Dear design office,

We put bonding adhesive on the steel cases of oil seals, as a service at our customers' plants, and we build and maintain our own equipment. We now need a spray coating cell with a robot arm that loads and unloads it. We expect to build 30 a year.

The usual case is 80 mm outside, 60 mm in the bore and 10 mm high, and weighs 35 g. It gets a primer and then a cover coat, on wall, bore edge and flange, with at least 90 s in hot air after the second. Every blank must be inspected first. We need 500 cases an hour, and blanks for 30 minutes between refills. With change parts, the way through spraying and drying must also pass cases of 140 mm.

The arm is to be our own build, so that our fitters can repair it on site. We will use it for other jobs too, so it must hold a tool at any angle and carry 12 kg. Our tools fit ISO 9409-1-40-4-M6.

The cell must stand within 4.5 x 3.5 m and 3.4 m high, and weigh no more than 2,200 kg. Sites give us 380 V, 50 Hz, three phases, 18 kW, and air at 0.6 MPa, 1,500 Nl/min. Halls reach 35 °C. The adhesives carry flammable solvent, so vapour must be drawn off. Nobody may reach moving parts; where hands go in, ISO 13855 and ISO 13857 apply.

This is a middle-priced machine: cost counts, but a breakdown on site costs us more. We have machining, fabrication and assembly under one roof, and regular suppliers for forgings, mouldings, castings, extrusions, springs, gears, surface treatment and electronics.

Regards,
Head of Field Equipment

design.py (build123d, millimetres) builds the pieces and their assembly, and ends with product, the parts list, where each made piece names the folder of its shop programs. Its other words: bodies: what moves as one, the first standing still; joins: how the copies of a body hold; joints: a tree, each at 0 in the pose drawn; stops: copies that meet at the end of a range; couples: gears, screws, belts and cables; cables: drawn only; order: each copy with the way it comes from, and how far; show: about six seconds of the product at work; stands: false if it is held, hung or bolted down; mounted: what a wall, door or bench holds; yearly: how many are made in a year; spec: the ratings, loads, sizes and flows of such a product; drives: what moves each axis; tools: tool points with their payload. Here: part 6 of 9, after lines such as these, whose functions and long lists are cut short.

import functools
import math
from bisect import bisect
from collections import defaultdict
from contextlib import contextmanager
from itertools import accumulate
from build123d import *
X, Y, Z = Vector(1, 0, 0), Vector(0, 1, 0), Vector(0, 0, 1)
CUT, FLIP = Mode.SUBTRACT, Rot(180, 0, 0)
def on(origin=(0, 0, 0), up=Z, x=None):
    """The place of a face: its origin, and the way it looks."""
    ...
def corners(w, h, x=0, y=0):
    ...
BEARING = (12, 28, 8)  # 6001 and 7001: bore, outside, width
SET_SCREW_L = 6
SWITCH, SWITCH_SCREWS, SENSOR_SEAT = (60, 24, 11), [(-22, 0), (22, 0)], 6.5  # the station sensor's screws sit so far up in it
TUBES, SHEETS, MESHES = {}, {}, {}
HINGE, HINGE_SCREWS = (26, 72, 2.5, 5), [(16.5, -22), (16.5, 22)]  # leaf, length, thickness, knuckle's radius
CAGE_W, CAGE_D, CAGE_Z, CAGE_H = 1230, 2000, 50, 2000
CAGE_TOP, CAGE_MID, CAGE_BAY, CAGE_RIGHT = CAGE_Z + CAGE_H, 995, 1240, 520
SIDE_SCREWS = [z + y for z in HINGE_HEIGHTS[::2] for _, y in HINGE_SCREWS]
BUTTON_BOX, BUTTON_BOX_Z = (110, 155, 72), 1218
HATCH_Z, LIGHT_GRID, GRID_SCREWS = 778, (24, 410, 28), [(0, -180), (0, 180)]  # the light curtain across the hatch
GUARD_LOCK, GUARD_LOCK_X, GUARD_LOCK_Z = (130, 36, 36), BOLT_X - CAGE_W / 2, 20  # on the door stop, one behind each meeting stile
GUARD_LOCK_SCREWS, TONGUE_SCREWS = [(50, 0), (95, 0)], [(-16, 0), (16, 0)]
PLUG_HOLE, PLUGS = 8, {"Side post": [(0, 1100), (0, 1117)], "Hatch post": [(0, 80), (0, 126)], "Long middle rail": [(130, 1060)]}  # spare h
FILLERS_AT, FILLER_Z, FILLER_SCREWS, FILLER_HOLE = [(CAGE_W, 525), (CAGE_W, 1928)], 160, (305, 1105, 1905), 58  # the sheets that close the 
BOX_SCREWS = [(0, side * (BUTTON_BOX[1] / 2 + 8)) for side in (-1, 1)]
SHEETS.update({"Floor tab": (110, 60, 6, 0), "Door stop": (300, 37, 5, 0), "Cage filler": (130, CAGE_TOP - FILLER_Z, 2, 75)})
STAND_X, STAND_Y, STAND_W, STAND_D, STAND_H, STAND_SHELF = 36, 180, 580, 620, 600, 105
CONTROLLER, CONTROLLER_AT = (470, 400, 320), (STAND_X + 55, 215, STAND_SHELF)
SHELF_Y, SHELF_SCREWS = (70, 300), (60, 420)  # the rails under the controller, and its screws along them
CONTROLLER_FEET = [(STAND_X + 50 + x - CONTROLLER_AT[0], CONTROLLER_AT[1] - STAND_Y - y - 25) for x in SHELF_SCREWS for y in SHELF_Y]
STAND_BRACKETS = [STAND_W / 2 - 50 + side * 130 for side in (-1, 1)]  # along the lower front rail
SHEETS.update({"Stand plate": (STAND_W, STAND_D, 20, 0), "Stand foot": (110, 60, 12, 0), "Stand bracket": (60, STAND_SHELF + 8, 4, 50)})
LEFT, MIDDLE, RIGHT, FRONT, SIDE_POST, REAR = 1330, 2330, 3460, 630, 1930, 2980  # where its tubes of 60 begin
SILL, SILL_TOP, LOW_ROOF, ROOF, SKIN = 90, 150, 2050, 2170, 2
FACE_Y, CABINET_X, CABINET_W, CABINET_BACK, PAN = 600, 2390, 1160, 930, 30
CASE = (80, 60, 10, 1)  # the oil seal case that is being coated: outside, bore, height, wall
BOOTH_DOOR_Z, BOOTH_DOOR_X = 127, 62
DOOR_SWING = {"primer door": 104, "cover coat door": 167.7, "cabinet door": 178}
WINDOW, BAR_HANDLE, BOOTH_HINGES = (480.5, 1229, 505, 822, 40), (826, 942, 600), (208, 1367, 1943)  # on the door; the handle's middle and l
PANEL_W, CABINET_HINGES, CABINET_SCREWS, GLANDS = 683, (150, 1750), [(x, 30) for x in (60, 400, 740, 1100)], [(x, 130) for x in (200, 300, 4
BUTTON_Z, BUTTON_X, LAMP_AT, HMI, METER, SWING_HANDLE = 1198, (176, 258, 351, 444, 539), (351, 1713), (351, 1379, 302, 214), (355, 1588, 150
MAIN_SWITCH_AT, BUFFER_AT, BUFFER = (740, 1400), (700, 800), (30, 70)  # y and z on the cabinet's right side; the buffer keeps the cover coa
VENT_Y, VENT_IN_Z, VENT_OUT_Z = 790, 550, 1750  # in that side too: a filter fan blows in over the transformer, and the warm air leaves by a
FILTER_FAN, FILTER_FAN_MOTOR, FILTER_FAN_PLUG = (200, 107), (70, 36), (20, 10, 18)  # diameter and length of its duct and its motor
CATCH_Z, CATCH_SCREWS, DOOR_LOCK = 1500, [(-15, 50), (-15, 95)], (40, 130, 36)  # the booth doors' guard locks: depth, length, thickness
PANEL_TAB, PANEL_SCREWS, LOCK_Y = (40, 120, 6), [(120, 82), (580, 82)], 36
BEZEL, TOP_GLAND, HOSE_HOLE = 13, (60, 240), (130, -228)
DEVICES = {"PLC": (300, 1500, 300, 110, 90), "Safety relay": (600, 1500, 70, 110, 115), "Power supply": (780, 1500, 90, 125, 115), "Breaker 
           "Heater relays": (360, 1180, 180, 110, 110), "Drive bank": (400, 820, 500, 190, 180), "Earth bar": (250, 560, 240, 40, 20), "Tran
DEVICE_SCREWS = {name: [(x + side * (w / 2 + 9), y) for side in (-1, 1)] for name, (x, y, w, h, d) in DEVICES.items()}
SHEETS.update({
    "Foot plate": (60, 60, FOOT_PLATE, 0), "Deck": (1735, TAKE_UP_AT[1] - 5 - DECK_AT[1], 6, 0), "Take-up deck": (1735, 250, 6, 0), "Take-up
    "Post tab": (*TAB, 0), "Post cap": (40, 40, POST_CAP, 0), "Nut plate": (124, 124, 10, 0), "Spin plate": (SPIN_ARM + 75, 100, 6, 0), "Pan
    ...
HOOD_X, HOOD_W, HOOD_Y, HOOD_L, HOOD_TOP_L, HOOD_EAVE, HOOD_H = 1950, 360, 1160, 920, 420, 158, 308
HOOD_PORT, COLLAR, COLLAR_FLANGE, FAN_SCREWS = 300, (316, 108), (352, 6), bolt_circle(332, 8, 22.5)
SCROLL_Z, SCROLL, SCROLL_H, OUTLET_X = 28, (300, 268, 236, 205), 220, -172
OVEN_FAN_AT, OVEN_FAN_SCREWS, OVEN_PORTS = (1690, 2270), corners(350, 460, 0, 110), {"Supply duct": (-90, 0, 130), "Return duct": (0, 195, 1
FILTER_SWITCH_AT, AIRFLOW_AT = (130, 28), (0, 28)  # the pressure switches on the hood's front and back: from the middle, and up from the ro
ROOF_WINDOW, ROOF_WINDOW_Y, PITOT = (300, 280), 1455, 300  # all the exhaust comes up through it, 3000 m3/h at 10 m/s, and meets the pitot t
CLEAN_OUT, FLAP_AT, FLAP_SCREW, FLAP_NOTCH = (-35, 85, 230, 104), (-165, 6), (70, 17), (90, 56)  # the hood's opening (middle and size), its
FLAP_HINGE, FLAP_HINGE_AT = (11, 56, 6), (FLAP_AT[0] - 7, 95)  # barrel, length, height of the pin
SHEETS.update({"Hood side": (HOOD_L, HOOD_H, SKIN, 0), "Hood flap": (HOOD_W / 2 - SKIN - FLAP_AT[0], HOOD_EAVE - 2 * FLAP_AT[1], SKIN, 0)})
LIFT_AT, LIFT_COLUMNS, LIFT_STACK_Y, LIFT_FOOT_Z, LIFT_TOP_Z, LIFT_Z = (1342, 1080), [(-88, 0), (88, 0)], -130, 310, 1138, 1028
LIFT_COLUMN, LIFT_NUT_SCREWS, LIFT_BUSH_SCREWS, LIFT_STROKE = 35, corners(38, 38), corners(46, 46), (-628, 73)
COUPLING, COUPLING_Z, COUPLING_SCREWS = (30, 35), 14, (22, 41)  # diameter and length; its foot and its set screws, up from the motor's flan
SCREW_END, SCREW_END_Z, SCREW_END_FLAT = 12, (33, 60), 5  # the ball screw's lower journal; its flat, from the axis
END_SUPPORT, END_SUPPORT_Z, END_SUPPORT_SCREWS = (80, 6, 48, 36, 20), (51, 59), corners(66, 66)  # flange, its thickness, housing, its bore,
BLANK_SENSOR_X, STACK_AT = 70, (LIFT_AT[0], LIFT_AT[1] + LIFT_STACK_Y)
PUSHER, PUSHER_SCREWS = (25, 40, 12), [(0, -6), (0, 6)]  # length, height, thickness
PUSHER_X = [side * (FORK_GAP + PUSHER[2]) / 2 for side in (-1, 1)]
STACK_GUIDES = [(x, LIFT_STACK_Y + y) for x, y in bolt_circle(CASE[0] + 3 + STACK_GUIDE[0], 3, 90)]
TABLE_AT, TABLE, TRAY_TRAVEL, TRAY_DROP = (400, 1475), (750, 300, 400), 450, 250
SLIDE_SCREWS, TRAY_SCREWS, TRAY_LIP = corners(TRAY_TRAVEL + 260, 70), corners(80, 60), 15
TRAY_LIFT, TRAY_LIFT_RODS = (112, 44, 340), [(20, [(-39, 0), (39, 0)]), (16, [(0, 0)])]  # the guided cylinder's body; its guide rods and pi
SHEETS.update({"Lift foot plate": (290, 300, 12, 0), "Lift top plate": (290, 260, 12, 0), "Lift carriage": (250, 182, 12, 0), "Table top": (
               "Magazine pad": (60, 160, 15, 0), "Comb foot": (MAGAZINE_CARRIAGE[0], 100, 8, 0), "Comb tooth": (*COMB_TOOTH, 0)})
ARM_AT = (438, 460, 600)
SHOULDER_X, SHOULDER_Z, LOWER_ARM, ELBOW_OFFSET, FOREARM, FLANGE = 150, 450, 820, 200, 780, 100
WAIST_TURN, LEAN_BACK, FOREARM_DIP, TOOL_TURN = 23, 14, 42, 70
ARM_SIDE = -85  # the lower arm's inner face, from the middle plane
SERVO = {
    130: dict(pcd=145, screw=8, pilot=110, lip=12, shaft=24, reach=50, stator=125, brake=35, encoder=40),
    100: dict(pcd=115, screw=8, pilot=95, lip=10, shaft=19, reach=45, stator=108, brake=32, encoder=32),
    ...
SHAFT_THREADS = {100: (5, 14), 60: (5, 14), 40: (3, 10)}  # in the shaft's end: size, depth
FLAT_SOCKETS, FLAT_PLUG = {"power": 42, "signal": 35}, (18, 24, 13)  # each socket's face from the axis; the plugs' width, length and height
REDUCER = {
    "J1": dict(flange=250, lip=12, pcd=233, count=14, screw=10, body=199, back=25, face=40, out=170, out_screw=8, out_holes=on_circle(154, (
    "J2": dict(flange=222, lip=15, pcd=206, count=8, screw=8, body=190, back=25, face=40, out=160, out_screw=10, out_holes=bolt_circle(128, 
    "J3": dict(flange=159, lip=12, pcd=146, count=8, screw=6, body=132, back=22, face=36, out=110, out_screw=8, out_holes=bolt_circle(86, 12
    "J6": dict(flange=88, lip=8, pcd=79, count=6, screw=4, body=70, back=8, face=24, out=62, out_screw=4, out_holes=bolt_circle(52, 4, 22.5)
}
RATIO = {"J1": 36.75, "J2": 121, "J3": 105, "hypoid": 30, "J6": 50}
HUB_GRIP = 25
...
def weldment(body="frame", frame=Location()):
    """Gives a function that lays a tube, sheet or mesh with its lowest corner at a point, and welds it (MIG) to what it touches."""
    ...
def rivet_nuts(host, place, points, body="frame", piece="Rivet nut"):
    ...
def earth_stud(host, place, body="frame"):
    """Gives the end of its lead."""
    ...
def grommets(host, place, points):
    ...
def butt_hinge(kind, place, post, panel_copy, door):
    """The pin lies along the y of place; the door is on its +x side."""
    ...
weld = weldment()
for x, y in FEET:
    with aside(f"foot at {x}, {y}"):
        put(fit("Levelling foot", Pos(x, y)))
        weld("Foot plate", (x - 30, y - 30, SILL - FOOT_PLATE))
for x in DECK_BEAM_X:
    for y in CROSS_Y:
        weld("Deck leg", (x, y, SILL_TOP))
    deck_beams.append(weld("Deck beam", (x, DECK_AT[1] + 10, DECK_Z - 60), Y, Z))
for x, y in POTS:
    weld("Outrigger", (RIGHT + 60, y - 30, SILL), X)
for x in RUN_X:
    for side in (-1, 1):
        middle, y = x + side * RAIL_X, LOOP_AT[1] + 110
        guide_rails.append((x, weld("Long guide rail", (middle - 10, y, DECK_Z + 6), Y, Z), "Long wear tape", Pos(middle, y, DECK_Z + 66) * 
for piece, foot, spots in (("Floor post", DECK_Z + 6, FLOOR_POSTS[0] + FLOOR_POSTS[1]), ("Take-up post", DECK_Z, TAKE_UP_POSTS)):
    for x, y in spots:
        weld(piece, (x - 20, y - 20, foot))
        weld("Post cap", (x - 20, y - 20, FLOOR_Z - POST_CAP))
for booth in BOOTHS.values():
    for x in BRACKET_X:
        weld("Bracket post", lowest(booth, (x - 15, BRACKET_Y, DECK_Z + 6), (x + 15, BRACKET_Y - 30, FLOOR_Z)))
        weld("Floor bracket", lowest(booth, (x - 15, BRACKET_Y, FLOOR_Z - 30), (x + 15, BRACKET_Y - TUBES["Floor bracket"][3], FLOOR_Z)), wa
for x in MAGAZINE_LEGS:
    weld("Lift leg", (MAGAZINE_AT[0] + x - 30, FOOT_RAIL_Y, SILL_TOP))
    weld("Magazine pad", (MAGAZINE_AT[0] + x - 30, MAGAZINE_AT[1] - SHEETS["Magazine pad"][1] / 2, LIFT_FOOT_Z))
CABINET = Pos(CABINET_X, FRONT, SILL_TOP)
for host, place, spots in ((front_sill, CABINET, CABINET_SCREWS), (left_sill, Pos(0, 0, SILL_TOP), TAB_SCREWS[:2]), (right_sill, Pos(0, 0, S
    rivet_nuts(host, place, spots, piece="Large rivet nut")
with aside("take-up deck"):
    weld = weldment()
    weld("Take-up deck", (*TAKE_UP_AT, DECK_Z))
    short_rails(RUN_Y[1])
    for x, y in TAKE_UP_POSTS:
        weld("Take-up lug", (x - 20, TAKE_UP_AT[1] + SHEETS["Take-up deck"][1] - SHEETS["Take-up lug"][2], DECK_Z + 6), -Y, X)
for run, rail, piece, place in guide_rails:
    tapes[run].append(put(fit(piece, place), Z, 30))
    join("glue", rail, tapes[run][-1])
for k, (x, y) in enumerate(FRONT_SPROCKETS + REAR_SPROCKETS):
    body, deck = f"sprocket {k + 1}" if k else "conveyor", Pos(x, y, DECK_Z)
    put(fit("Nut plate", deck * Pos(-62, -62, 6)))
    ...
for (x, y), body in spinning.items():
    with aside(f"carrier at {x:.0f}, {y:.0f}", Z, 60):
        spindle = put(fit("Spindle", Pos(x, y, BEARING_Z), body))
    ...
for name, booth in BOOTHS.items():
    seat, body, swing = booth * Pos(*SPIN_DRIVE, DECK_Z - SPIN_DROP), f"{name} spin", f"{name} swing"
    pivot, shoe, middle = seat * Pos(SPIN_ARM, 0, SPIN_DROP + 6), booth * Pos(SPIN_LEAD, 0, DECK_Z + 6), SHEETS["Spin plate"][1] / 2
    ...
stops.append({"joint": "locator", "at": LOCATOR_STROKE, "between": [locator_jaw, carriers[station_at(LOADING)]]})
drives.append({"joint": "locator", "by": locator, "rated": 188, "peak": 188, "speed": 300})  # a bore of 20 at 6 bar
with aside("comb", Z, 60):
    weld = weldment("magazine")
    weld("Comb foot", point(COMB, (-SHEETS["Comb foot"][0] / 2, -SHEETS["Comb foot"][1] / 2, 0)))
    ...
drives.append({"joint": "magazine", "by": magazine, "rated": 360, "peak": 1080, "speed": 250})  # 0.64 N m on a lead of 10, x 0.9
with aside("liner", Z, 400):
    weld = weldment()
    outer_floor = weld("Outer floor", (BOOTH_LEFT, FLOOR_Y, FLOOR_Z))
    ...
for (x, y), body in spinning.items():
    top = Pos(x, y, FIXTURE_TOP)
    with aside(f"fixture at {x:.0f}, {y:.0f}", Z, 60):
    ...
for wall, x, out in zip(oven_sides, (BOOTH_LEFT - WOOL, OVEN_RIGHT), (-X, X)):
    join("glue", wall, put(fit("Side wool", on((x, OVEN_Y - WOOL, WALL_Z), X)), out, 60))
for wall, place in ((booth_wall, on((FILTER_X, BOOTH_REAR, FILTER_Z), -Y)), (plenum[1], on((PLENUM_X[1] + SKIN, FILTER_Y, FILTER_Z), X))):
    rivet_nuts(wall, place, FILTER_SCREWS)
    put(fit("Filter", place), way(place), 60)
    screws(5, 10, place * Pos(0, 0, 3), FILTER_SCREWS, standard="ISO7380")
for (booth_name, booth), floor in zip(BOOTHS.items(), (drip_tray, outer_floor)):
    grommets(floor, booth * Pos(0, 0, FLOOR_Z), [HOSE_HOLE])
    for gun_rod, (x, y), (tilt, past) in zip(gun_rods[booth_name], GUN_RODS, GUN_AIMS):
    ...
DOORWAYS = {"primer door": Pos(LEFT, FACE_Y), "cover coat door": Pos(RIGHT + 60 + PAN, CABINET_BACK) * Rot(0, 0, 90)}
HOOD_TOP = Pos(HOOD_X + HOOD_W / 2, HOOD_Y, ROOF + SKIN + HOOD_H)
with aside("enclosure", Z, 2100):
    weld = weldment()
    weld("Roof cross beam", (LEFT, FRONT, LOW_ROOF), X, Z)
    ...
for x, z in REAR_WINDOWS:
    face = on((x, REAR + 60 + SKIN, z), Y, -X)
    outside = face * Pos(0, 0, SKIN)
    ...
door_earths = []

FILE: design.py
for (name, side), jamb, post in zip(DOORWAYS.items(), hinge_jambs, latch_posts):
    catch_face = side * on((MIDDLE - LEFT, 60, CATCH_Z), -X)
    rivet_nuts(post, catch_face, CATCH_SCREWS)
    put(fit("Door catch", catch_face), way(catch_face), 40)
    screws(5, 10, catch_face * Pos(0, 0, 3), CATCH_SCREWS)
    inside, handle = side * on((BOOTH_DOOR_X + BOOTH_DOOR_W, 0, BOOTH_DOOR_Z), Y, -X), side * on((BOOTH_DOOR_X + BAR_HANDLE[0], 0, BOOTH_DOOR_Z + BAR_HANDLE[1]), -Y)
    with aside(name, way(side, -Y)):
        door = put(fit("Booth door", inside, name))
        door_earths.append(earth_stud(door, side * on((220, SKIN, 400), Y), name))
        pad_face = side * on((MIDDLE - LEFT - DOOR_LOCK[2] / 2, SKIN + SHEETS["Actuator pad"][2], CATCH_Z), Y, Z)
        join("weld", door, put(fit("Actuator pad", pad_face * Pos(-SWITCH[0] / 2, -SWITCH[1] / 2, -SHEETS["Actuator pad"][2]), name), way(inside), 60))
        put(fit("Door tongue", pad_face, name), way(inside), 60)
        screws(5, 10, pad_face * Pos(0, 0, 2), TONGUE_SCREWS, name, "ISO7380")
        join("glue", door, put(fit("Window", inside * Pos(*WINDOW[:2], SKIN), name), way(inside), 60))
        ends = [fit("Handle end", handle * Rot(0, 0, turn) * Pos(0, -BAR_HANDLE[2] / 2), name) for turn in (0, 180)]
        put([*ends, fit("Handle bar", handle * on((0, -BAR_HANDLE[2] / 2, 42), Y), name)], way(handle), 100)
        screws(8, 12, inside * Pos(0, 0, SKIN), BAR_SCREWS, name, "ISO7380")
    for z in BOOTH_HINGES:
        butt_hinge("Black hinge", side * on((BOOTH_DOOR_X - 1, 0, z), -Y), jamb, door, name)
    hinge(name, "frame", name, side * on((BOOTH_DOOR_X - 1, -HINGE[3], BOOTH_HINGES[1]), -Z), [0, DOOR_SWING[name]], holds_by="hand")

# Fans: the exhaust draws both booths through their filters and the plenum; the oven's fan draws its air up the return duct, over the heater, and sends it down the supply duct
EXHAUST, OVEN_FAN = HOOD_TOP * Pos(0, 0, COLLAR[1] + COLLAR_FLANGE[1]), Pos(*OVEN_FAN_AT, ROOF + SKIN)
EXHAUST_MOTOR, OVEN_MOTOR = EXHAUST * Pos(0, 0, SCROLL_Z + SCROLL_H + 2), OVEN_FAN * on((0, -80, OVEN_FAN_Z), -Y, Z)
for bearer, spots in zip(fan_bearers, (OVEN_FAN_SCREWS[:2], OVEN_FAN_SCREWS[2:])):
    rivet_nuts(bearer, OVEN_FAN * Pos(0, 0, -SKIN), spots, piece="Large rivet nut")
for name, casing, motor, torque in (("Exhaust", EXHAUST, EXHAUST_MOTOR, 4.9), ("Oven", OVEN_FAN, OVEN_MOTOR, 2.4)):
    body = f"{name.lower()} fan"
    unit = put([fit(f"{name} fan", casing), fit(f"{name} motor", motor), fit(f"{name} impeller", motor, body)])
    hinge(body, "frame", body, motor)
    drives.append({"joint": body, "by": unit[1:], "rated": torque, "peak": 2 * torque, "speed": 17400})
screws(6, 12, EXHAUST * on((0, 0, -COLLAR_FLANGE[1]), -Z), FAN_SCREWS, sideways="rim")
screws(8, 20, OVEN_FAN * Pos(0, 0, 4), OVEN_FAN_SCREWS)
HOOD_FRONT = on((HOOD_X + HOOD_W / 2, HOOD_Y - HOOD_L / 2, ROOF + SKIN), -Y)
rivet_nuts(hood, HOOD_FRONT, [FLAP_SCREW])
hood_flap = put(fit("Hood flap", HOOD_FRONT * Pos(*FLAP_AT)), -Y, 30)
screws(5, 10, HOOD_FRONT * Pos(0, 0, SKIN), [FLAP_SCREW], standard="ISO7380")
for host, half in zip((hood, hood_flap), put([fit(f"Flap hinge {half}", HOOD_FRONT * Pos(*FLAP_HINGE_AT)) for half in ("pin", "eye")], -Y, 30)):
    join("weld", host, half)
FILTER_SWITCH, AIRFLOW = (on((HOOD_X + HOOD_W / 2 + x, HOOD_Y + side * HOOD_L / 2, ROOF + SKIN + z), side * Y, -side * X) for side, (x, z) in ((-1, FILTER_SWITCH_AT), (1, AIRFLOW_AT)))
for piece, seat in (("Filter switch", FILTER_SWITCH), ("Airflow switch", AIRFLOW)):
    rivet_nuts(hood, seat, SWITCH_SCREWS)
    put(fit(piece, seat), way(seat), PITOT + 30)
    screws(5, 10, seat * Pos(0, 0, 3), SWITCH_SCREWS, standard="ISO7380")

# The cabinet is welded, fitted out and bolted on the front sill
CABINET_FACE = on((CABINET_X, FACE_Y, SILL_TOP), -Y)
PLATE_FACE = on((CABINET_X + 80, CABINET_BACK - SKIN - SHEETS["Mounting plate"][3], SILL_TOP + 100), -Y)
with aside("cabinet", -Y, 500):
    weld = weldment()
    shell = weld("Cabinet shell", (CABINET_X, FRONT, SILL_TOP + SKIN), -Y, X)
    cabinet_floor = weld("Cabinet floor", (CABINET_X, FRONT, SILL_TOP), source=-Z)
    cabinet_top = weld("Cabinet top", (CABINET_X, FRONT, LOW_ROOF - SKIN))
    cabinet_earths = [earth_stud(shell, on((CABINET_X + CABINET_W - SKIN, 760, 700), -X))]
    plate = weld("Mounting plate", point(PLATE_FACE), Y, -X, -Y, [shell], 400)
    for name, (x, y, *size) in DEVICES.items():
        rivet_nuts(plate, PLATE_FACE, DEVICE_SCREWS[name])
        put(fit(name, PLATE_FACE * Pos(x, y)), -Y, 400)
        screws(5, 10, PLATE_FACE * Pos(0, 0, 3), DEVICE_SCREWS[name], standard="ISO7380")
    grommets(cabinet_floor, CABINET, GLANDS[:-1])
join("clamp", put(fit("Supply gland", CABINET * Pos(*GLANDS[-1])), Z, 30), cabinet_floor)
grommets(cabinet_top, Pos(CABINET_X, FRONT, LOW_ROOF - SKIN), [TOP_GLAND])
screws(8, 12, CABINET * Pos(0, 0, SKIN), CABINET_SCREWS, standard="ISO7380")
MAIN_SWITCH, BUFFER_FACE = (on((CABINET_X + CABINET_W, *spot), X) for spot in (MAIN_SWITCH_AT, BUFFER_AT))
join("clamp", put([fit("Main switch plate", MAIN_SWITCH), fit("Main switch knob", MAIN_SWITCH)], X, 60)[0], shell)
put(fit("Main switch", MAIN_SWITCH))
by_path(-15 * X, -200 * Y)
rivet_nuts(shell, BUFFER_FACE, [(0, 0)], piece="Large rivet nut")
stops.append({"joint": "cover coat door", "at": DOOR_SWING["cover coat door"], "between": [door, put(fit("Door buffer", BUFFER_FACE), X, 40)]})

# The filter fan runs while the main switch is on, and keeps the cabinet under a slight pressure, so that dust and overspray stay out
VENT_IN, VENT_OUT = (on((CABINET_X + CABINET_W, VENT_Y, z), X) for z in (VENT_IN_Z, VENT_OUT_Z))
VENT_ROTOR = VENT_IN * Pos(0, 0, FILTER_FAN_MOTOR[1] - FILTER_FAN[1])
filter_fan = put([fit("Filter fan", VENT_IN), fit("Filter fan impeller", VENT_ROTOR, "cabinet fan")], X)
hinge("cabinet fan", "frame", "cabinet fan", VENT_ROTOR)
drives.append({"joint": "cabinet fan", "by": filter_fan, "rated": 0.05, "peak": 0.08, "speed": 15600})
join("snap", shell, filter_fan[0], put(fit("Outlet filter", VENT_OUT), X, 60))

# The breakers lie behind the door. Its tongue catches behind the operator panel, which comes off with four screws to give way to the other devices
LOCK_FACE = CABINET_FACE * Pos(PANEL_W + 4 + SWING_HANDLE[0], SWING_HANDLE[1] + 3)
LOCK_AXIS = LOCK_FACE * Pos(0, LOCK_Y)
with aside("cabinet door", -Y):
    cabinet_door = put(fit("Cabinet door", on((CABINET_X + CABINET_W, FACE_Y, SILL_TOP + 3), Y, -X), "cabinet door"), -Y)
    cabinet_earths.append(earth_stud(cabinet_door, on((3440, FACE_Y + SKIN, 640), Y), "cabinet door"))
    join("clamp", put([fit("Swing handle", LOCK_FACE, "cabinet door"), fit("Lock lever", LOCK_AXIS, "cabinet lock")], -Y, 60)[0], cabinet_door)
    put(fit("Lock tongue", LOCK_AXIS * Pos(0, 0, -PAN - 0.2), "cabinet lock"), Y, 40)
    end_screw(LOCK_AXIS * on((0, 0, -PAN - 3.2), -Z), "End washer", 1.2, "cabinet lock")
for z in CABINET_HINGES:
    butt_hinge("Black hinge", on((CABINET_X + CABINET_W, FRONT - 1.5, SILL_TOP + z), X, -Y), shell, cabinet_door, "cabinet door")
hinge("cabinet door", "frame", "cabinet door", Pos(CABINET_X + CABINET_W + HINGE[3], FRONT - 1.5, SILL_TOP + CABINET_HINGES[0]), [0, DOOR_SWING["cabinet door"]], holds_by="hand", after={"cabinet lock": 90})
hinge("cabinet lock", "cabinet door", "cabinet lock", LOCK_AXIS, [0, 90], holds_by="hand")
with aside("operator panel", -Y):
    weld = weldment()
    operator_panel = weld("Operator panel", (CABINET_X, FACE_Y, SILL_TOP), Y, -X, -Y)
    for x, y in PANEL_SCREWS:
        for z in (SILL_TOP + SKIN, LOW_ROOF - SKIN - PANEL_TAB[2]):
            weld("Panel tab", (CABINET_X + x - PANEL_TAB[0] / 2, FRONT - 20, z), source=Y, to=[operator_panel])
    cabinet_earths.append(earth_stud(operator_panel, on((2960, FACE_Y + SKIN, 640), Y)))
    for piece, front, z, spot in (("Stop collar", "Stop button", 5, (BUTTON_X[0], BUTTON_Z)), *(("Button", "Button lens", 10, spot) for spot in (LAMP_AT, *((x, BUTTON_Z) for x in BUTTON_X[1:4])))):
        join("clamp", put([fit(piece, CABINET_FACE * Pos(*spot)), fit(front, CABINET_FACE * Pos(*spot, z))], -Y, 120)[0], operator_panel)
    for piece, (x, y, width, height) in (("Touchscreen", HMI), ("Meter", METER)):
        put([fit(piece, CABINET_FACE * Pos(x, y)), fit(f"{piece} glass", CABINET_FACE * Pos(x, y))], -Y, 120)
        screws(4, 8, CABINET_FACE * Pos(x, y, -SKIN) * FLIP, corners(width - BEZEL, height - BEZEL), standard="ISO7380")
    join("clamp", put(fit("Selector", CABINET_FACE * Pos(BUTTON_X[4], BUTTON_Z)), -Y, 120), operator_panel)
screws(6, 10, Pos(CABINET_X, FRONT, LOW_ROOF), PANEL_SCREWS, standard="ISO7380")
screws(6, 10, CABINET * FLIP, [(x, -y) for x, y in PANEL_SCREWS], standard="ISO7380")

# Blank lift: a ball screw, hung from the top plate and steadied by a bearing at its foot, takes the blanks off a stick and raises them between three guides until the top one stands in front of the sensor
LIFT, LIFT_MOTOR, CARRIAGE = Pos(*LIFT_AT), Pos(*LIFT_AT, LIFT_FOOT_Z), Pos(*LIFT_AT, LIFT_Z + 12)
lift_motor = servo(60, LIFT_MOTOR, "frame", "lift motor")
by_path(-35 * Z, -250 * X)
for side in (-1, 1):
    screws(4, 16, LIFT_MOTOR * on((0, 0, -SERVO[60]["lip"]), -Z), [spot for spot in servo_holes(60) if side * spot[0] > 0], sideways=side * X)
put(fit("Lift coupling", LIFT_MOTOR, "lift motor"), Z, 60)
put(fit("Set screw", LIFT_MOTOR * on((0, SERVO[60]["shaft"] / 2 + SET_SCREW_L - 0.02, COUPLING_SCREWS[0]), Y), "lift motor"), Y, 40)
put(fit("Screw end support", LIFT_MOTOR), Z, 80)
screws(5, 16, LIFT_MOTOR * Pos(0, 0, SHEETS["Lift foot plate"][2] + END_SUPPORT[1]), END_SUPPORT_SCREWS)
put([fit("Lift column", LIFT_MOTOR * Pos(x, y, 12)) for x, y in LIFT_COLUMNS], Z, 100)
for spots, side in ((LIFT_COLUMNS[:1], -X), (LIFT_COLUMNS[1:], X)):
    screws(10, 25, LIFT_MOTOR * FLIP, spots, sideways=side)
with aside("lift carriage"):
    put(fit("Lift carriage", CARRIAGE * Pos(*(-c for c in LIFT_PLATES["Lift carriage"]), -12), "lift"))
    for spot in LIFT_COLUMNS:
        put(fit("Linear bush", CARRIAGE * Pos(*spot), "lift"))
        screws(5, 20, CARRIAGE * Pos(*spot, 10), LIFT_BUSH_SCREWS, "lift")
    pushers = put([fit("Stack pusher", CARRIAGE * Pos(x, LIFT_STACK_Y), "lift") for x in PUSHER_X])
    for x in PUSHER_X:
        screws(5, 20, CARRIAGE * Pos(x, LIFT_STACK_Y, -12) * FLIP, PUSHER_SCREWS, "lift")
    ball_screw = put([fit("Ball screw", LIFT_MOTOR, "lift motor"), fit("Ball nut", CARRIAGE, "lift"), fit("Screw support", LIFT * Pos(0, 0, LIFT_TOP_Z))], Z, 800)[:2]
    screws(5, 20, CARRIAGE * Pos(0, 0, 10), LIFT_NUT_SCREWS, "lift", sideways="rim")
by_path(200 * Z, 300 * (Y - X))
put(fit("Set screw", LIFT_MOTOR * on((0, SCREW_END_FLAT + SET_SCREW_L - 0.02, COUPLING_SCREWS[1]), Y), "lift motor"), Y, 40)
with aside("lift top", Z, 260):
    put(fit("Lift top plate", LIFT * Pos(*(-c for c in LIFT_PLATES["Lift top plate"]), LIFT_TOP_Z)))
    put([fit("Stack guide", LIFT * Pos(x, y, LIFT_TOP_Z) * FLIP) for x, y in STACK_GUIDES], -Z, 30)
    screws(6, 25, LIFT * Pos(0, 0, LIFT_TOP_Z + 12), STACK_GUIDES)
screws(10, 25, LIFT * Pos(0, 0, LIFT_TOP_Z + 12), LIFT_COLUMNS)
screws(5, 20, LIFT * Pos(0, 0, LIFT_TOP_Z + 12), LIFT_NUT_SCREWS)
BLANK_SENSOR = LIFT * on((BLANK_SENSOR_X, LIFT_STACK_Y, LIFT_TOP_Z + 12), x=Y)
put(fit("Blank sensor", BLANK_SENSOR), Z, 40)
screws(4, 20, BLANK_SENSOR * Pos(0, 0, SWITCH[2]), SWITCH_SCREWS)
blanks = [put(fit("Seal case", CARRIAGE * Pos(0, LIFT_STACK_Y, PUSHER[1] + k * CASE[2]), "blanks")) for k in range(8)]
for below, above in zip(blanks, blanks[1:]):
    join("rests", above, below)
slide("blanks", "lift", "blanks", CARRIAGE * Pos(0, LIFT_STACK_Y, PUSHER[1]), [0, 120], loose=True)  # they only lie on the pushers; the arm has taken them all before the fork goes down for the next stick
slide("lift", "frame", "lift", CARRIAGE, list(LIFT_STROKE))
stops.append({"joint": "lift", "at": LIFT_STROKE[0], "between": ["Linear bush-1", "Lift foot plate-1"]})
couples.append({"follows": "lift motor", "drive": "lift", "ratio": 360 / 5, "between": ball_screw, "unit": True})
drives.append({"joint": "lift", "by": list(lift_motor), "rated": 1430, "peak": 4300, "speed": 250, "brake": True})  # 1.27 N m on a lead of 5, x 0.9

# A broken beam sets the slide's brake and the lift's rod lock, and stops the arm, whose safe zone ends 735 behind the beams (0.45 s at 1600 mm/s is 720)
# It also takes the torque off magazine, blank lift and conveyor, and blocks the locator, until the reset on the box outside is pressed
with aside("tray table", -X):
    weld = weldment()
    weld("Table top", (*TABLE_AT, TABLE[2] - 6))
    for x in (TABLE_AT[0], TABLE_AT[0] + TABLE[0] - 50):
        for y, along in ((TABLE_AT[1], Y), (TABLE_AT[1] + TABLE[1] - 50, -Y)):
            weld("Table leg", (x, y, 6), source=-Z)
            weld("Floor tab", (x - 5, y - 55 if along == Y else y - 5, 0), Z, along, -Z)
        weld("Table rail", (x, TABLE_AT[1] + 50, 200), Y, X, -X, travel=100)
TABLE_TOP = Pos(TABLE_AT[0] + TABLE[0] / 2, TABLE_AT[1] + TABLE[1] / 2, TABLE[2])
TRAY_CARRIAGE = TABLE_TOP * Pos(TRAY_TRAVEL / 2, 0, 66)
TRAY_SEAT = TRAY_CARRIAGE * Pos(0, 0, TRAY_LIFT[2] + 10 + TRAY_DROP)
cylinder = put([fit("Tray cylinder", TABLE_TOP), fit("Tray carriage", TRAY_CARRIAGE * Pos(0, 0, -66), "tray slide")])
screws(6, 16, TABLE_TOP * Pos(0, 0, 10), SLIDE_SCREWS)
tray_lift = put([fit("Tray lift", TRAY_CARRIAGE, "tray slide"), fit("Tray lift head", TRAY_SEAT, "tray")])
screws(6, 20, TRAY_CARRIAGE * Pos(0, 0, 10), TRAY_SCREWS, "tray slide")
tray = put(fit("Tray", TRAY_SEAT * Pos(-SHEETS["Tray"][0] / 2, -SHEETS["Tray"][1] / 2), "tray"))
screws(6, 10, TRAY_SEAT * Pos(0, 0, SKIN), TRAY_SCREWS, "tray", "ISO7380")
join("rests", put(fit("Parts tray", TRAY_SEAT * Pos(0, 0, SKIN), "tray")), tray)
slide("tray slide", "frame", "tray slide", TRAY_CARRIAGE * on(up=-X), [0, TRAY_TRAVEL], after={"tray lift": TRAY_DROP})
slide("tray lift", "tray slide", "tray", TRAY_SEAT * FLIP, [0, TRAY_DROP])
drives += [{"joint": joint, "by": unit, "rated": 480, "peak": 480, "speed": speed} for joint, unit, speed in (("tray slide", cylinder, 800), ("tray lift", tray_lift, 500))]

# Robot stand, with the controller on its lower rails
weld = weldment()
STAND_LEGS = [(STAND_X + i * (STAND_W - 50), STAND_Y + j * (STAND_D - 50)) for j in (0, 1) for i in (0, 1)]
for x, y in STAND_LEGS:
    weld("Stand foot", (x - 5, y - 5 if y > 400 else y - 55, 0), Z, -Y if y > 400 else Y)
    stand_leg = weld("Stand leg", (x, y, SHEETS["Stand foot"][2]))
stand_rails = []

for z in (STAND_SHELF - 30, STAND_H - 50):
    for x, y in STAND_LEGS[::2]:
        stand_rails.append(weld("Stand rail", (x + 50, y, z), X, Y if z < STAND_SHELF or y > STAND_Y else -Y))
    for x, y in STAND_LEGS[:2]:
        weld("Stand side rail", (x, y + 50, z), Y, X)
    if z < STAND_SHELF:
        for y in SHELF_Y:
            weld("Shelf rail", (STAND_X + 50, STAND_Y + y, z), X, Y)
stand_plate = weld("Stand plate", (STAND_X, STAND_Y, STAND_H - 20))
stand_earth = earth_stud(stand_leg, on((STAND_X + STAND_W - 25, STAND_Y + STAND_D, 300), Y))
for x in STAND_BRACKETS:
    seat, (width, _, thick, _) = on((STAND_X + 50 + x, STAND_Y, STAND_SHELF - 15), -Y), SHEETS["Stand bracket"]
    rivet_nuts(stand_rails[0], seat, [(0, 0)], piece="Large rivet nut")
    put(fit("Stand bracket", seat * Pos(-width / 2, 15 - STAND_SHELF)), -Y, 40)
    screws(8, 20, seat * Pos(0, 0, thick), [(0, 0)])
CONTROLLER_FACE = on(CONTROLLER_AT, -Y)
put([fit("Controller", CONTROLLER_FACE), fit("Controller panel", CONTROLLER_FACE), fit("Controller fan", CONTROLLER_FACE * Pos(92, 254)),
     fit("Controller socket", CONTROLLER_FACE * Pos(178, 134)), fit("Controller stop button", CONTROLLER_FACE * Pos(297, 337, 5))], Y, 700)
screws(8, 12, CONTROLLER_FACE * on((0, -3, 0), -Y), CONTROLLER_FEET, standard="ISO7380")

# The arm's frames, from the base out
BASE = Pos(*ARM_AT)
TURRET = BASE * Rot(0, 0, WAIST_TURN)
SHOULDER = TURRET * Pos(SHOULDER_X, 0, SHOULDER_Z) * Rot(0, -LEAN_BACK, 0)
LOWER = SHOULDER * on((0, ARM_SIDE, 0), -Y, Z)
ELBOW = SHOULDER * Pos(0, 0, LOWER_ARM) * Rot(0, LEAN_BACK + FOREARM_DIP, 0)
FORE = ELBOW * Pos(0, 0, ELBOW_OFFSET)
ROLL, BEND = FORE * ROLL_DRIVE, FORE * BEND_DRIVE
WRIST = FORE * Pos(FOREARM, 0, 0) * Rot(0, 90 - FOREARM_DIP, 0)
TOOL = WRIST * on((FLANGE, 0, 0), X) * Rot(0, 0, TOOL_TURN)


def reducer(joint, seat, case_body, output_body, input_body, turn=0, input_turn=0, on_motor=None):
    """on_motor: its input, if that is already on the motor's shaft."""
    names = [fit(f"{joint} reducer case", seat, case_body), fit(f"{joint} reducer output", seat * Rot(0, 0, turn), output_body),
             on_motor or fit(f"{joint} reducer input", seat * Rot(0, 0, input_turn), input_body)]
    put([name for name in names if name != on_motor], way(seat), 150)
    couples.append({"follows": input_body, "drive": joint, "ratio": -RATIO[joint], "between": [names[2], names[1]], "unit": True})
    return names


def case_screws(joint, seat, body, length):
    screws(REDUCER[joint]["screw"], length, seat * Pos(0, 0, REDUCER[joint]["lip"]), case_holes(joint), body)


def ring_bearing(drive, base, moves, turn=0):
    put([fit("Ring bearing outer", drive * Pos(0, 0, RING_BEARING_Z), base), fit("Ring bearing inner", drive * Pos(0, 0, RING_BEARING_Z) * Rot(0, 0, turn), moves)], way(drive), 100)
    screws(5, 16, drive * Pos(0, 0, RING_BEARING_Z + 9), RING_OUTER_SCREWS, base)
    return put(fit("Output seal", drive * Pos(0, 0, SPIGOT_Z + 1), base), way(drive), 60)


def driven_link(piece, place, drive, body):
    """Goes on its bearing with its seal ring bonded on."""
    with aside(body, way(drive), 100):
        link = put(fit(piece, place, body))
        join("glue", link, put(fit("Seal ring", drive * Pos(0, 0, SPIGOT_Z + 1), body), way(drive, -Z), 40))
    return link


def plate_dowels(host, face, points, body):
    join("press", host, *put([fit("Plate dowel", face * Pos(x, y, -PLATE_DOWEL[1] / 2), body) for x, y in points], way(face), 30))


def hypoid_drive(joint, drive, case, link, base, moves, pipe, turn=0):
    """Ring gear, pinion, spur pair and motor, after the driven link is on its bearing. The shims that set the hypoid mesh are left out."""
    shaft, motor_body, outward = f"{joint} pinion", f"{joint} motor", way(drive, X)
    gear = put(fit("Hypoid ring gear", drive * Rot(0, 0, turn), moves), way(drive, -Z), 160)
    screws(5, 30, drive * Rot(0, 0, turn) * on((0, 0, RING_BEARING_Z - 5), -Z), RING_INNER_SCREWS, moves)
    join("press", link, put(fit(pipe, drive, moves), way(drive, -Z), 200))
    join("press", case, put(fit("Pipe seal", drive * Pos(0, 0, CASE_BACK + 1), base), way(drive, -Z), 100))
    axis, to_motor = drive * PINION_AXIS * Pos(0, 0, -SPUR_FACE), Rot(0, 0, 90 + SPUR_SLANT)
    with aside(f"{joint} pinion shaft", outward, 140):
        pinion = put(fit("Hypoid pinion", axis * to_motor, shaft), outward)
        first = ball_bearing(axis * Pos(0, 0, PINION_SEAT), shaft, base, outward, kind="Pinion bearing")
        put(fit("Pinion spacer", axis * Pos(0, 0, PINION_SEAT + BEARING[2]), shaft), outward)
        second = ball_bearing(axis * Pos(0, 0, SPUR_FLOOR - BEARING[2]), shaft, base, outward, kind="Pinion bearing")
    join("press", pinion, first[0], second[0])
    join("press", case, first[1], second[1])
    put(fit("Bearing retainer", axis * Pos(0, 0, SPUR_FLOOR), base), outward, 80)
    screws(4, 12, axis * Pos(0, 0, SPUR_FLOOR + RETAINER[2]), RETAINER_SCREWS, base, "ISO7380")
    put(fit("Wheel spacer", axis * Pos(0, 0, SPUR_FLOOR), shaft), outward, 80)
    put(fit("Wheel key", axis * Pos(0, 0, SPUR_X + SPUR_W - 0.5) * to_motor, shaft), outward, 80)
    wheel = put(fit("Spur wheel", axis * Pos(0, 0, SPUR_X + SPUR_W) * to_motor * FLIP, shaft), outward, 80)
    end_screw(axis * Pos(0, 0, SPUR_X + SPUR_W), "Pinion end washer", 3, shaft)
    plate_dowels(case, drive * CASE_SPUR_FACE, CASE_DOWELS, base)
    put(fit("Motor plate", drive * CASE_SPUR_FACE, base), outward, 80)
    screws(5, 16, drive * CASE_SPUR_FACE * Pos(0, 0, MOTOR_PLATE[3] - 6), MOTOR_PLATE_SCREWS, base)
    motor = drive * HYPOID_MOTOR
    with aside(f"{joint} motor", outward, 150):
        parts = servo(60, motor, base, motor_body, 180 - SPUR_SLANT)
        tip = motor * Rot(0, 0, 180 - SPUR_SLANT) * Pos(0, 0, SERVO[60]["reach"] + 0.5)
        driver = put(fit("Motor pinion", tip * FLIP, motor_body), way(motor), 60)
        end_screw(tip, "Pinion end washer", 3, motor_body, "ISO7380")
    servo_screws(60, motor, base, 16)
    hinge(shaft, base, shaft, axis * Pos(0, 0, PINION_SEAT))
    couples.append({"follows": shaft, "drive": joint, "ratio": RATIO["hypoid"], "between": [pinion, gear], "unit": True})
    couples.append({"follows": motor_body, "drive": shaft, "ratio": SPUR_TEETH[1] / SPUR_TEETH[0], "between": [driver, wheel]})
    drives.append({"joint": joint, "by": list(parts), "rated": 53, "peak": 150, "speed": 430, "brake": True})  # 1.27 N m x 60 x 0.7


def grease_fittings(place, ports, body):
    for room in ports:
        for piece, (face, depth) in zip(("Grease nipple", "Drain plug"), room):
            put(fit(piece, place * face, body), way(place * face), 20)


def cover(piece, face, points, size, body):
    put(fit(piece, face, body), way(face), 200)
    screws(size, {4: 12, 5: 14}[size], face * Pos(0, 0, COVER_LIP), points, body)


# Base, with its connector panel
join("press", stand_plate, *put([fit(piece, BASE * Pos(x, y, -BASE_DOWEL[1] / 2)) for piece, (x, y) in zip(("Base dowel", "Base diamond pin"), BASE_DOWELS)], Z, 40))
put(fit("Base", BASE), Z, 300)
put([fit("Base washer", BASE * Pos(x, y, BASE_FOOT)) for x, y in corners(BASE_BOLTS, BASE_BOLTS)], Z, 260)
screws(16, 45, BASE * Pos(0, 0, BASE_FOOT + 3), corners(BASE_BOLTS, BASE_BOLTS))
PANEL = BASE * BASE_REAR
BOARD_PLACE = PANEL * Pos(*BOARD_AT) * FLIP
with aside("connector panel", way(PANEL), 100):
    put(fit("Connector plate", PANEL), way(PANEL))
    put([fit("Board pillar", BOARD_PLACE * Pos(x, y)) for x, y in BOARD_SCREWS], way(BOARD_PLACE), 40)
    put(fit("Backup board", BOARD_PLACE * Pos(0, 0, BOARD_GAP)), way(BOARD_PLACE), 40)
    screws(3, 6, BOARD_PLACE * Pos(0, 0, BOARD_GAP + BOARD[2]), BOARD_SCREWS)
    put(fit("Base inlet", PANEL * Pos(*INLET_AT, BASE_PLATE[2])), way(PANEL), 100)
    screws(4, 12, PANEL * Pos(0, 0, BASE_PLATE[2] + 5), INLET_SCREWS)
    put(fit("Backup cell box", PANEL * Pos(0, 0, BASE_PLATE[2])), way(PANEL), 100)
    screws(4, 8, PANEL * Pos(0, 0, BASE_PLATE[2] + 3), CELL_BOX_SCREWS, standard="ISO7380")
screws(5, 10, PANEL * Pos(0, 0, BASE_PLATE[2]), BASE_PLATE_SCREWS)

# J1: a motor on the turret drives the hollow reducer's centre gear
# The ranges of J1 to J6 are the arm's own, and J1 has a hard stop just past its own; in this cell the controller's safety-rated limits keep the arm clear of cage and machine
hinge("J1", "frame", "turret", BASE * Pos(0, 0, TURRET_FLOOR), [-170 - WAIST_TURN, 170 - WAIST_TURN])
hinge("J1 input", "turret", "J1 input", BASE * Pos(0, 0, BASE_TOP))
reducer("J1", BASE * Pos(0, 0, BASE_TOP), "frame", "turret", "J1 input", WAIST_TURN, WAIST_TURN)
J1_FLANGE, J1_SCREWS = BASE * Pos(0, 0, BASE_TOP + REDUCER["J1"]["lip"]), sorted(case_holes("J1"))
screws(10, 25, J1_FLANGE, J1_SCREWS[1:])
put(fit("Stop sleeve", J1_FLANGE * Pos(*J1_SCREWS[0])), Z, 60)
screws(10, 35, J1_FLANGE * Pos(0, 0, WAIST_STOP[2]), J1_SCREWS[:1])
waist_gear = put(fit("Waist gear", TURRET * Pos(0, 0, WAIST_GEAR_Z), "J1 input"))
screws(5, 25, TURRET * Pos(0, 0, WAIST_GEAR_Z + WAIST_GEAR_W), WAIST_GEAR_SCREWS, "J1 input")
join("press", waist_gear, put(fit("Waist seal", TURRET * Pos(0, 0, WAIST_GEAR_Z + 7), "J1 input"), Z, 60))
with aside("turret", Z, 150):
    turret = put(fit("Turret", TURRET, "turret"))
    grease_fittings(TURRET, TURRET_PORTS, "turret")
    screws(12, 16, TURRET * TURRET_UNDER, WAIST_DOGS[:1], "turret")
screws(8, 60, TURRET * Pos(0, 0, TURRET_SEAT), REDUCER["J1"]["out_holes"], "turret")
waist_pipe = put(fit("Waist pipe", TURRET * Pos(0, 0, TURRET_TOP - 2), "turret"), Z, 400)
join("press", waist_pipe, turret, put(fit("Harness clamp", TURRET * Pos(0, 0, TURRET_TOP), "turret"), Z, 40))
WAIST_MOTOR = TURRET * WAIST_MOTOR_FACE * FLIP * Rot(0, 0, 180)
with aside("J1 motor", Z, 250):
    j1_motor = servo(100, WAIST_MOTOR, "turret", "J1 motor", 180 / WAIST_TEETH[0])
    shaft_end = WAIST_MOTOR * Rot(0, 0, 180 / WAIST_TEETH[0]) * Pos(0, 0, SERVO[100]["reach"] + 0.5)
    waist_pinion = put(fit("Waist pinion", shaft_end * FLIP, "J1 motor"), -Z, 80)
    end_screw(shaft_end, "Waist end washer", 2, "J1 motor")
servo_screws(100, WAIST_MOTOR, "turret", 22)
couples.append({"follows": "J1 motor", "drive": "J1 input", "ratio": WAIST_TEETH[1] / WAIST_TEETH[0], "between": [waist_pinion, waist_gear]})
drives.append({"joint": "J1", "by": list(j1_motor), "rated": 408, "peak": 1220, "speed": 200, "brake": True})  # 4.77 N m x 106.9 x 0.8

# J2
hinge("J2", "turret", "lower arm", SHOULDER * on((0, ARM_SIDE, 0), Y), [-90 + LEAN_BACK, 160 + LEAN_BACK])
SHOULDER_MOTOR = TURRET * SHOULDER_BACK * Rot(0, 180, 0)
j2_parts = reducer("J2", TURRET * SHOULDER_FACE, "turret", "lower arm", "J2 motor", 90 + LEAN_BACK, 180)
case_screws("J2", TURRET * SHOULDER_FACE, "turret", 30)
j2_motor = servo(130, SHOULDER_MOTOR, "turret", "J2 motor")
join("press", j2_motor[1], j2_parts[2])  # here, at J3 and at the conveyor: a close sliding fit on a key, which carries the torque
servo_screws(130, SHOULDER_MOTOR, "turret", 25)
put(fit("Lower arm", LOWER, "lower arm"), way(LOWER), 150)
screws(10, 45, LOWER * Pos(0, 0, HUB_GRIP), REDUCER["J2"]["out_holes"], "lower arm")
for spot, z in zip(ARM_CLIPS, ARM_CLIP_Z):
    put(fit("Conduit clip", LOWER * Pos(*spot, z), "lower arm"), way(LOWER), 60)
    screws(6, 12, LOWER * Pos(*spot, z + 4), [(0, 0)], "lower arm")
drives.append({"joint": "J2", "by": list(j2_motor), "rated": 770, "peak": 1960, "speed": 225, "brake": True})  # 8 N m x 121 x 0.8

# J3: the elbow is built on the bench and hung on the lower arm
hinge("J3", "lower arm", "elbow", ELBOW * on((0, ARM_SIDE, 0), Y), [-305 - LEAN_BACK - FOREARM_DIP + 60, 140 - LEAN_BACK - FOREARM_DIP + 60])
ELBOW_MOTOR = ROLL * ELBOW_BACK * Rot(0, 180, 0)
with aside("elbow", way(ELBOW, Y), 150):
    elbow = put(fit("Elbow housing", ROLL, "elbow"))
    grease_fittings(ROLL, ELBOW_PORTS, "elbow")
    j3_parts = reducer("J3", ROLL * ELBOW_FACE, "elbow", "lower arm", "J3 motor", 180 + LEAN_BACK + FOREARM_DIP, 180)
    case_screws("J3", ROLL * ELBOW_FACE, "elbow", 25)
    j3_motor = servo(80, ELBOW_MOTOR, "elbow", "J3 motor", sockets=FLAT_SOCKETS)
    join("press", j3_motor[1], j3_parts[2])
    servo_screws(80, ELBOW_MOTOR, "elbow", 16)
    put(fit("Elbow grommet", ROLL * ELBOW_BACK * Pos(ELBOW_GROMMET_X, 0), "elbow"), way(ROLL * ELBOW_BACK), 30)
    put(fit("Elbow motor cover", ROLL * ELBOW_BACK, "elbow"), way(ROLL * ELBOW_BACK), 200)
    screws(5, 10, ROLL * ELBOW_BACK * Pos(0, 0, ELBOW_COVER_T), ELBOW_COVER_SCREWS, "elbow")
screws(8, 40, LOWER * Pos(LOWER_ARM, 0, HUB_GRIP), REDUCER["J3"]["out_holes"], "lower arm")
drives.append({"joint": "J3", "by": list(j3_motor), "rated": 267, "peak": 800, "speed": 230, "brake": True})  # 3.18 N m x 105 x 0.8

# J4
hinge("J4", "elbow", "forearm", ROLL * Pos(0, 0, SPIGOT_Z), [-190, 190])
join("press", elbow, ring_bearing(ROLL, "elbow", "forearm"))
forearm = driven_link("Forearm", FORE, ROLL, "forearm")
hypoid_drive("J4", ROLL, elbow, forearm, "elbow", "forearm", "Roll pipe")
join("press", "Roll pipe-1", put(fit("Port bush", ROLL * on((12.5, 0, ROLL_PIPE_PORT[0]), X), "forearm")))
by_path(Vector(way(ROLL, X)) * 15, Vector(way(ROLL, -Z)) * 120)
cover("Cable chamber cover", ROLL * CHAMBER_FACE, CHAMBER_SCREWS, 5, "elbow")

# J5 and J6: the wrist unit is built on the bench, and its motor slides into the forearm
hinge("J5", "forearm", "wrist", WRIST * on((0, WRIST_SIDE - SPIGOT_Z, 0), Y), [-140 - 90 + FOREARM_DIP, 140 - 90 + FOREARM_DIP])
hinge("J6", "wrist", "flange", WRIST * on((J6_SEAT, 0, 0), X), [-360, 360])
J6_MOTOR, J6_REDUCER = WRIST * WRIST_NOSE, WRIST * on((J6_SEAT, 0, 0), X)
plate_dowels(forearm, FORE * FOREARM_FACE, FOREARM_PINS, "forearm")
with aside("wrist unit", way(FORE, X), 200):
    wrist_case = put(fit("Wrist case", BEND, "forearm"))
    grease_fittings(BEND, [HYPOID_PORTS], "forearm")
    join("press", wrist_case, ring_bearing(BEND, "forearm", "wrist", FOREARM_DIP - 90))
    wrist = driven_link("Wrist", WRIST, BEND, "wrist")
    hypoid_drive("J5", BEND, wrist_case, wrist, "forearm", "wrist", "Bend pipe", FOREARM_DIP - 90)
screws(6, 22, BEND * CASE_SPUR_FACE * Rot(0, 180, 0), FOREARM_TAPS, "forearm", sideways="rim")
cover("Wrist case cover", BEND * WRIST_CASE_BACK, WRIST_COVER_SCREWS, 5, "forearm")
with aside("J6 drive", way(J6_MOTOR), 150):
    put(fit("J6 motor plate", J6_MOTOR, "wrist"))
    j6_motor = servo(40, J6_MOTOR, "wrist", "J6 motor")
    servo_screws(40, J6_MOTOR, "wrist", 12)
    wave_generator = put(fit("J6 wave generator", J6_REDUCER, "J6 motor"), way(J6_MOTOR), 60)
    screws(SHAFT_THREADS[40][0], 12, J6_REDUCER * Pos(0, 0, REDUCER["J6"]["lip"]), [(0, 0)], "J6 motor")
reducer("J6", J6_REDUCER, "wrist", "flange", "J6 motor", TOOL_TURN, on_motor=wave_generator)
case_screws("J6", J6_REDUCER, "wrist", 35)
cover("Wrist cap", WRIST * WRIST_TAIL, WRIST_CAP_SCREWS, 4, "wrist")
tool_flange = put(fit("Tool flange", TOOL * Pos(0, 0, -TOOL_FLANGE[1]), "flange"), way(TOOL), 60)
screws(4, 14, TOOL * Pos(0, 0, 7 - TOOL_FLANGE[1]), REDUCER["J6"]["out_holes"], "flange")
drives.append({"joint": "J6", "by": list(j6_motor), "rated": 11, "peak": 33, "speed": 630, "brake": True})  # 0.32 N m x 50 x 0.7

# The double gripper: each pair of fingers spreads in a seal case's bore
join("press", tool_flange, *put([fit("Centring ring", TOOL, "flange"), fit("Tool dowel", TOOL * Pos(*TOOL_DOWEL, -8), "flange")], way(TOOL), 50))
with aside("gripper", way(TOOL), 60):
    put(fit("Gripper plate", TOOL, "flange"))
    for k, spot in enumerate(GRIPPER_PLACES):
        foot = TOOL * spot * Pos(0, 0, GRIP_PLATE[2])
        jaws = {f"jaw {'AB'[k]}{n + 1}": foot * Rot(0, 0, 180 * n) * Pos(0, JAW_AT, GRIPPER[2]) for n in range(2)}
        hand = put([fit("Gripper body", foot, "flange"), *(fit("Gripper jaw", place, jaw) for jaw, place in jaws.items())], way(TOOL), 100)
        screws(5, 20, TOOL * spot * FLIP, GRIPPER_SCREWS, "flange")
        for (jaw, place), piece in zip(jaws.items(), hand[1:]):
            put(fit("Finger", place * Pos(0, 0, JAW[2] - 10), jaw), way(TOOL), 60)
            screws(4, 20, place * Pos(0, 0, JAW[2] + 2), FINGER_SCREWS, jaw)
            slide(jaw, "flange", jaw, place * on(up=Y), [-JAW_STROKE / 2, JAW_STROKE / 2])
            drives.append({"joint": jaw, "by": [hand[0], piece], "rated": 104, "peak": 104, "speed": 60})
screws(6, 16, TOOL * Pos(0, 0, GRIP_PLATE[2] - 6.5), TOOL_SCREWS, "flange")

# The cage's sides and back are welded frames with their mesh inside
RAIL_LOW, RAIL_TOP, REAR_POST = CAGE_Z, CAGE_TOP - 30, CAGE_D - CAGE_BAY - 50
MESH_Z = (RAIL_LOW + 18, CAGE_MID + 75)


def cage_foot(x, y, inward):
    weld("Cage foot", (x, y, 6), source=-Z)
    weld("Floor tab", (x - 50 if inward == X else x - 30, y - 15, 0), Z, inward, -Z)


def plugs(host, name, x, y):
    join("snap", host, *put([fit("Hole plug", on((x, y + along, z), -X)) for along, z in PLUGS[name]], -X, 20))


with aside("left side and back", (Y - X).normalized(), 600):
    weld = weldment()
    side_post = weld("Side post", (0, 40, CAGE_Z))
    long_rails = [weld(piece, (0, 80, z), Y, Z, -X) for piece, z in (("Long rail", RAIL_LOW), ("Long middle rail", CAGE_MID), ("Long rail", RAIL_TOP))]
    box_post = weld("Box post", (0, CAGE_BAY, CAGE_Z), source=-X)
    for z in (RAIL_LOW, 540, CAGE_MID - 10, RAIL_TOP):
        weld("Bay rail", (0, CAGE_BAY + 40, z), Y, Z, -X)
    hatch_post = weld("Hatch post", (0, CAGE_D - 40, CAGE_Z), source=-X)
    for z in MESH_Z:
        weld("Long mesh", (30, 73, z), X, Y, X)
    weld("Bay mesh", (30, CAGE_BAY + 33, CAGE_MID + 10), X, Y, X)
    weld("Low mesh", (30, CAGE_BAY + 33, RAIL_LOW + 20), X, Y, X)
    for z in (RAIL_LOW, CAGE_MID + 30, RAIL_TOP):
        weld("Bay rail", (30, CAGE_D - 30, z), X, Z, Y)
    weld("Cage post", (REAR_POST, CAGE_D - 30, CAGE_Z), Z, Y, Y)
    for piece, z in (("Short rail", RAIL_LOW), ("Short middle rail", CAGE_MID), ("Short rail", RAIL_TOP)):
        weld(piece, (REAR_POST + 40, CAGE_D - 30, z), X, Z, Y)
    end_post = weld("Rear end post", (CAGE_W - 40, CAGE_D - 30, CAGE_Z), Z, Y, Y)
    for z in MESH_Z:
        weld("Rear mesh", (36, CAGE_D - 33, z), -Y, X, -Y)
        weld("Short mesh", (REAR_POST + 33, CAGE_D - 33, z), -Y, X, -Y)
    for x, y, inward in ((0, 425, X), (0, CAGE_D - 95, X), (CAGE_W - 95, CAGE_D - 30, -X)):
        cage_foot(x, y, inward)
    rivet_nuts(end_post, on((CAGE_W, FILLER_NUT_Y[1], 0), X), [(0, z) for z in FILLER_SCREWS])
    plugs(side_post, "Side post", 0, 60)
    plugs(hatch_post, "Hatch post", 0, CAGE_D - 20)
    plugs(long_rails[1], "Long middle rail", 0, 0)
with aside("right side", -Y, 300):
    weld = weldment()
    side_post = weld("Side post", (CAGE_W - 30, 40, CAGE_Z))
    for piece, z in (("Short rail", RAIL_LOW), ("Short middle rail", CAGE_MID), ("Short rail", RAIL_TOP)):
        weld(piece, (CAGE_W - 30, 80, z), Y, Z, X)
    end_post = weld("End post", (CAGE_W - 30, CAGE_RIGHT, CAGE_Z), source=X)
    for z in MESH_Z:
        weld("Short mesh", (CAGE_W - 33, 73, z), X, Y, -X)
    cage_foot(CAGE_W - 30, 285, -X)
    rivet_nuts(end_post, on((CAGE_W, FILLER_NUT_Y[0], 0), X), [(0, z) for z in FILLER_SCREWS])
    plugs(side_post, "Side post", CAGE_W - 30, 60)

for y in FILLER_NUT_Y:
    screws(5, 10, on((CAGE_W + SKIN, y, 0), X), [(0, z) for z in FILLER_SCREWS], standard="ISO7380")
BOX_FACE = on((0, CAGE_BAY + 20, BUTTON_BOX_Z), -X, -Y)
rivet_nuts(box_post, BOX_FACE, BOX_SCREWS)
put([fit("Button box", BOX_FACE), fit("Box buttons", BOX_FACE * Pos(0, 28, BUTTON_BOX[2])), fit("Box stop button", BOX_FACE * Pos(0, -42, BUTTON_BOX[2]))], -X, 100)
screws(5, 10, BOX_FACE * Pos(0, 0, 3), BOX_SCREWS, standard="ISO7380")
GRID_FACES = on((15, CAGE_BAY + 40, HATCH_Z), Y), on((15, CAGE_D - 40, HATCH_Z), -Y)
for post, seat in zip((box_post, hatch_post), GRID_FACES):
    rivet_nuts(post, seat, GRID_SCREWS)
    put(fit("Light grid", seat), way(seat), 60)
    screws(5, 10, seat * Pos(0, 0, 3), GRID_SCREWS)

# The door frame is screwed to the sides. A guard lock on its stop holds each leaf shut until the robot stands
with aside("door frame", -Y):
    weld = weldment()
    door_posts = [weld("Door post", (0, 0, CAGE_Z))]
    for z in (RAIL_LOW, RAIL_TOP):
        weld("Door sill", (30, 0, z), X, Z, -Y)
    door_posts.append(weld("Door post", (CAGE_W - 30, 0, CAGE_Z), source=-Y))
    door_stop = weld("Door stop", ((CAGE_W - SHEETS["Door stop"][0]) / 2, 30, CAGE_Z + 30), -Y, X, Y)
    for post, x in zip(door_posts, (15, CAGE_W - 15)):
        rivet_nuts(post, on((x, 40, 0), Y), [(0, -z) for z in SIDE_SCREWS])
    for side in (-1, 1):
        seat = on((CAGE_W / 2 + side * GUARD_LOCK_X, 30 + SHEETS["Door stop"][2], CAGE_Z + 30 + GUARD_LOCK_Z), Y, side * X)
        put(fit("Guard lock", seat), Y, 40)
        screws(5, 40, seat * Pos(0, 0, GUARD_LOCK[2]), GUARD_LOCK_SCREWS)
for x, out in ((15, -X), (CAGE_W - 15, X)):
    screws(5, 10, on((x, 42, 0), Y), [(0, -z) for z in SIDE_SCREWS], sideways=out, lift=40)
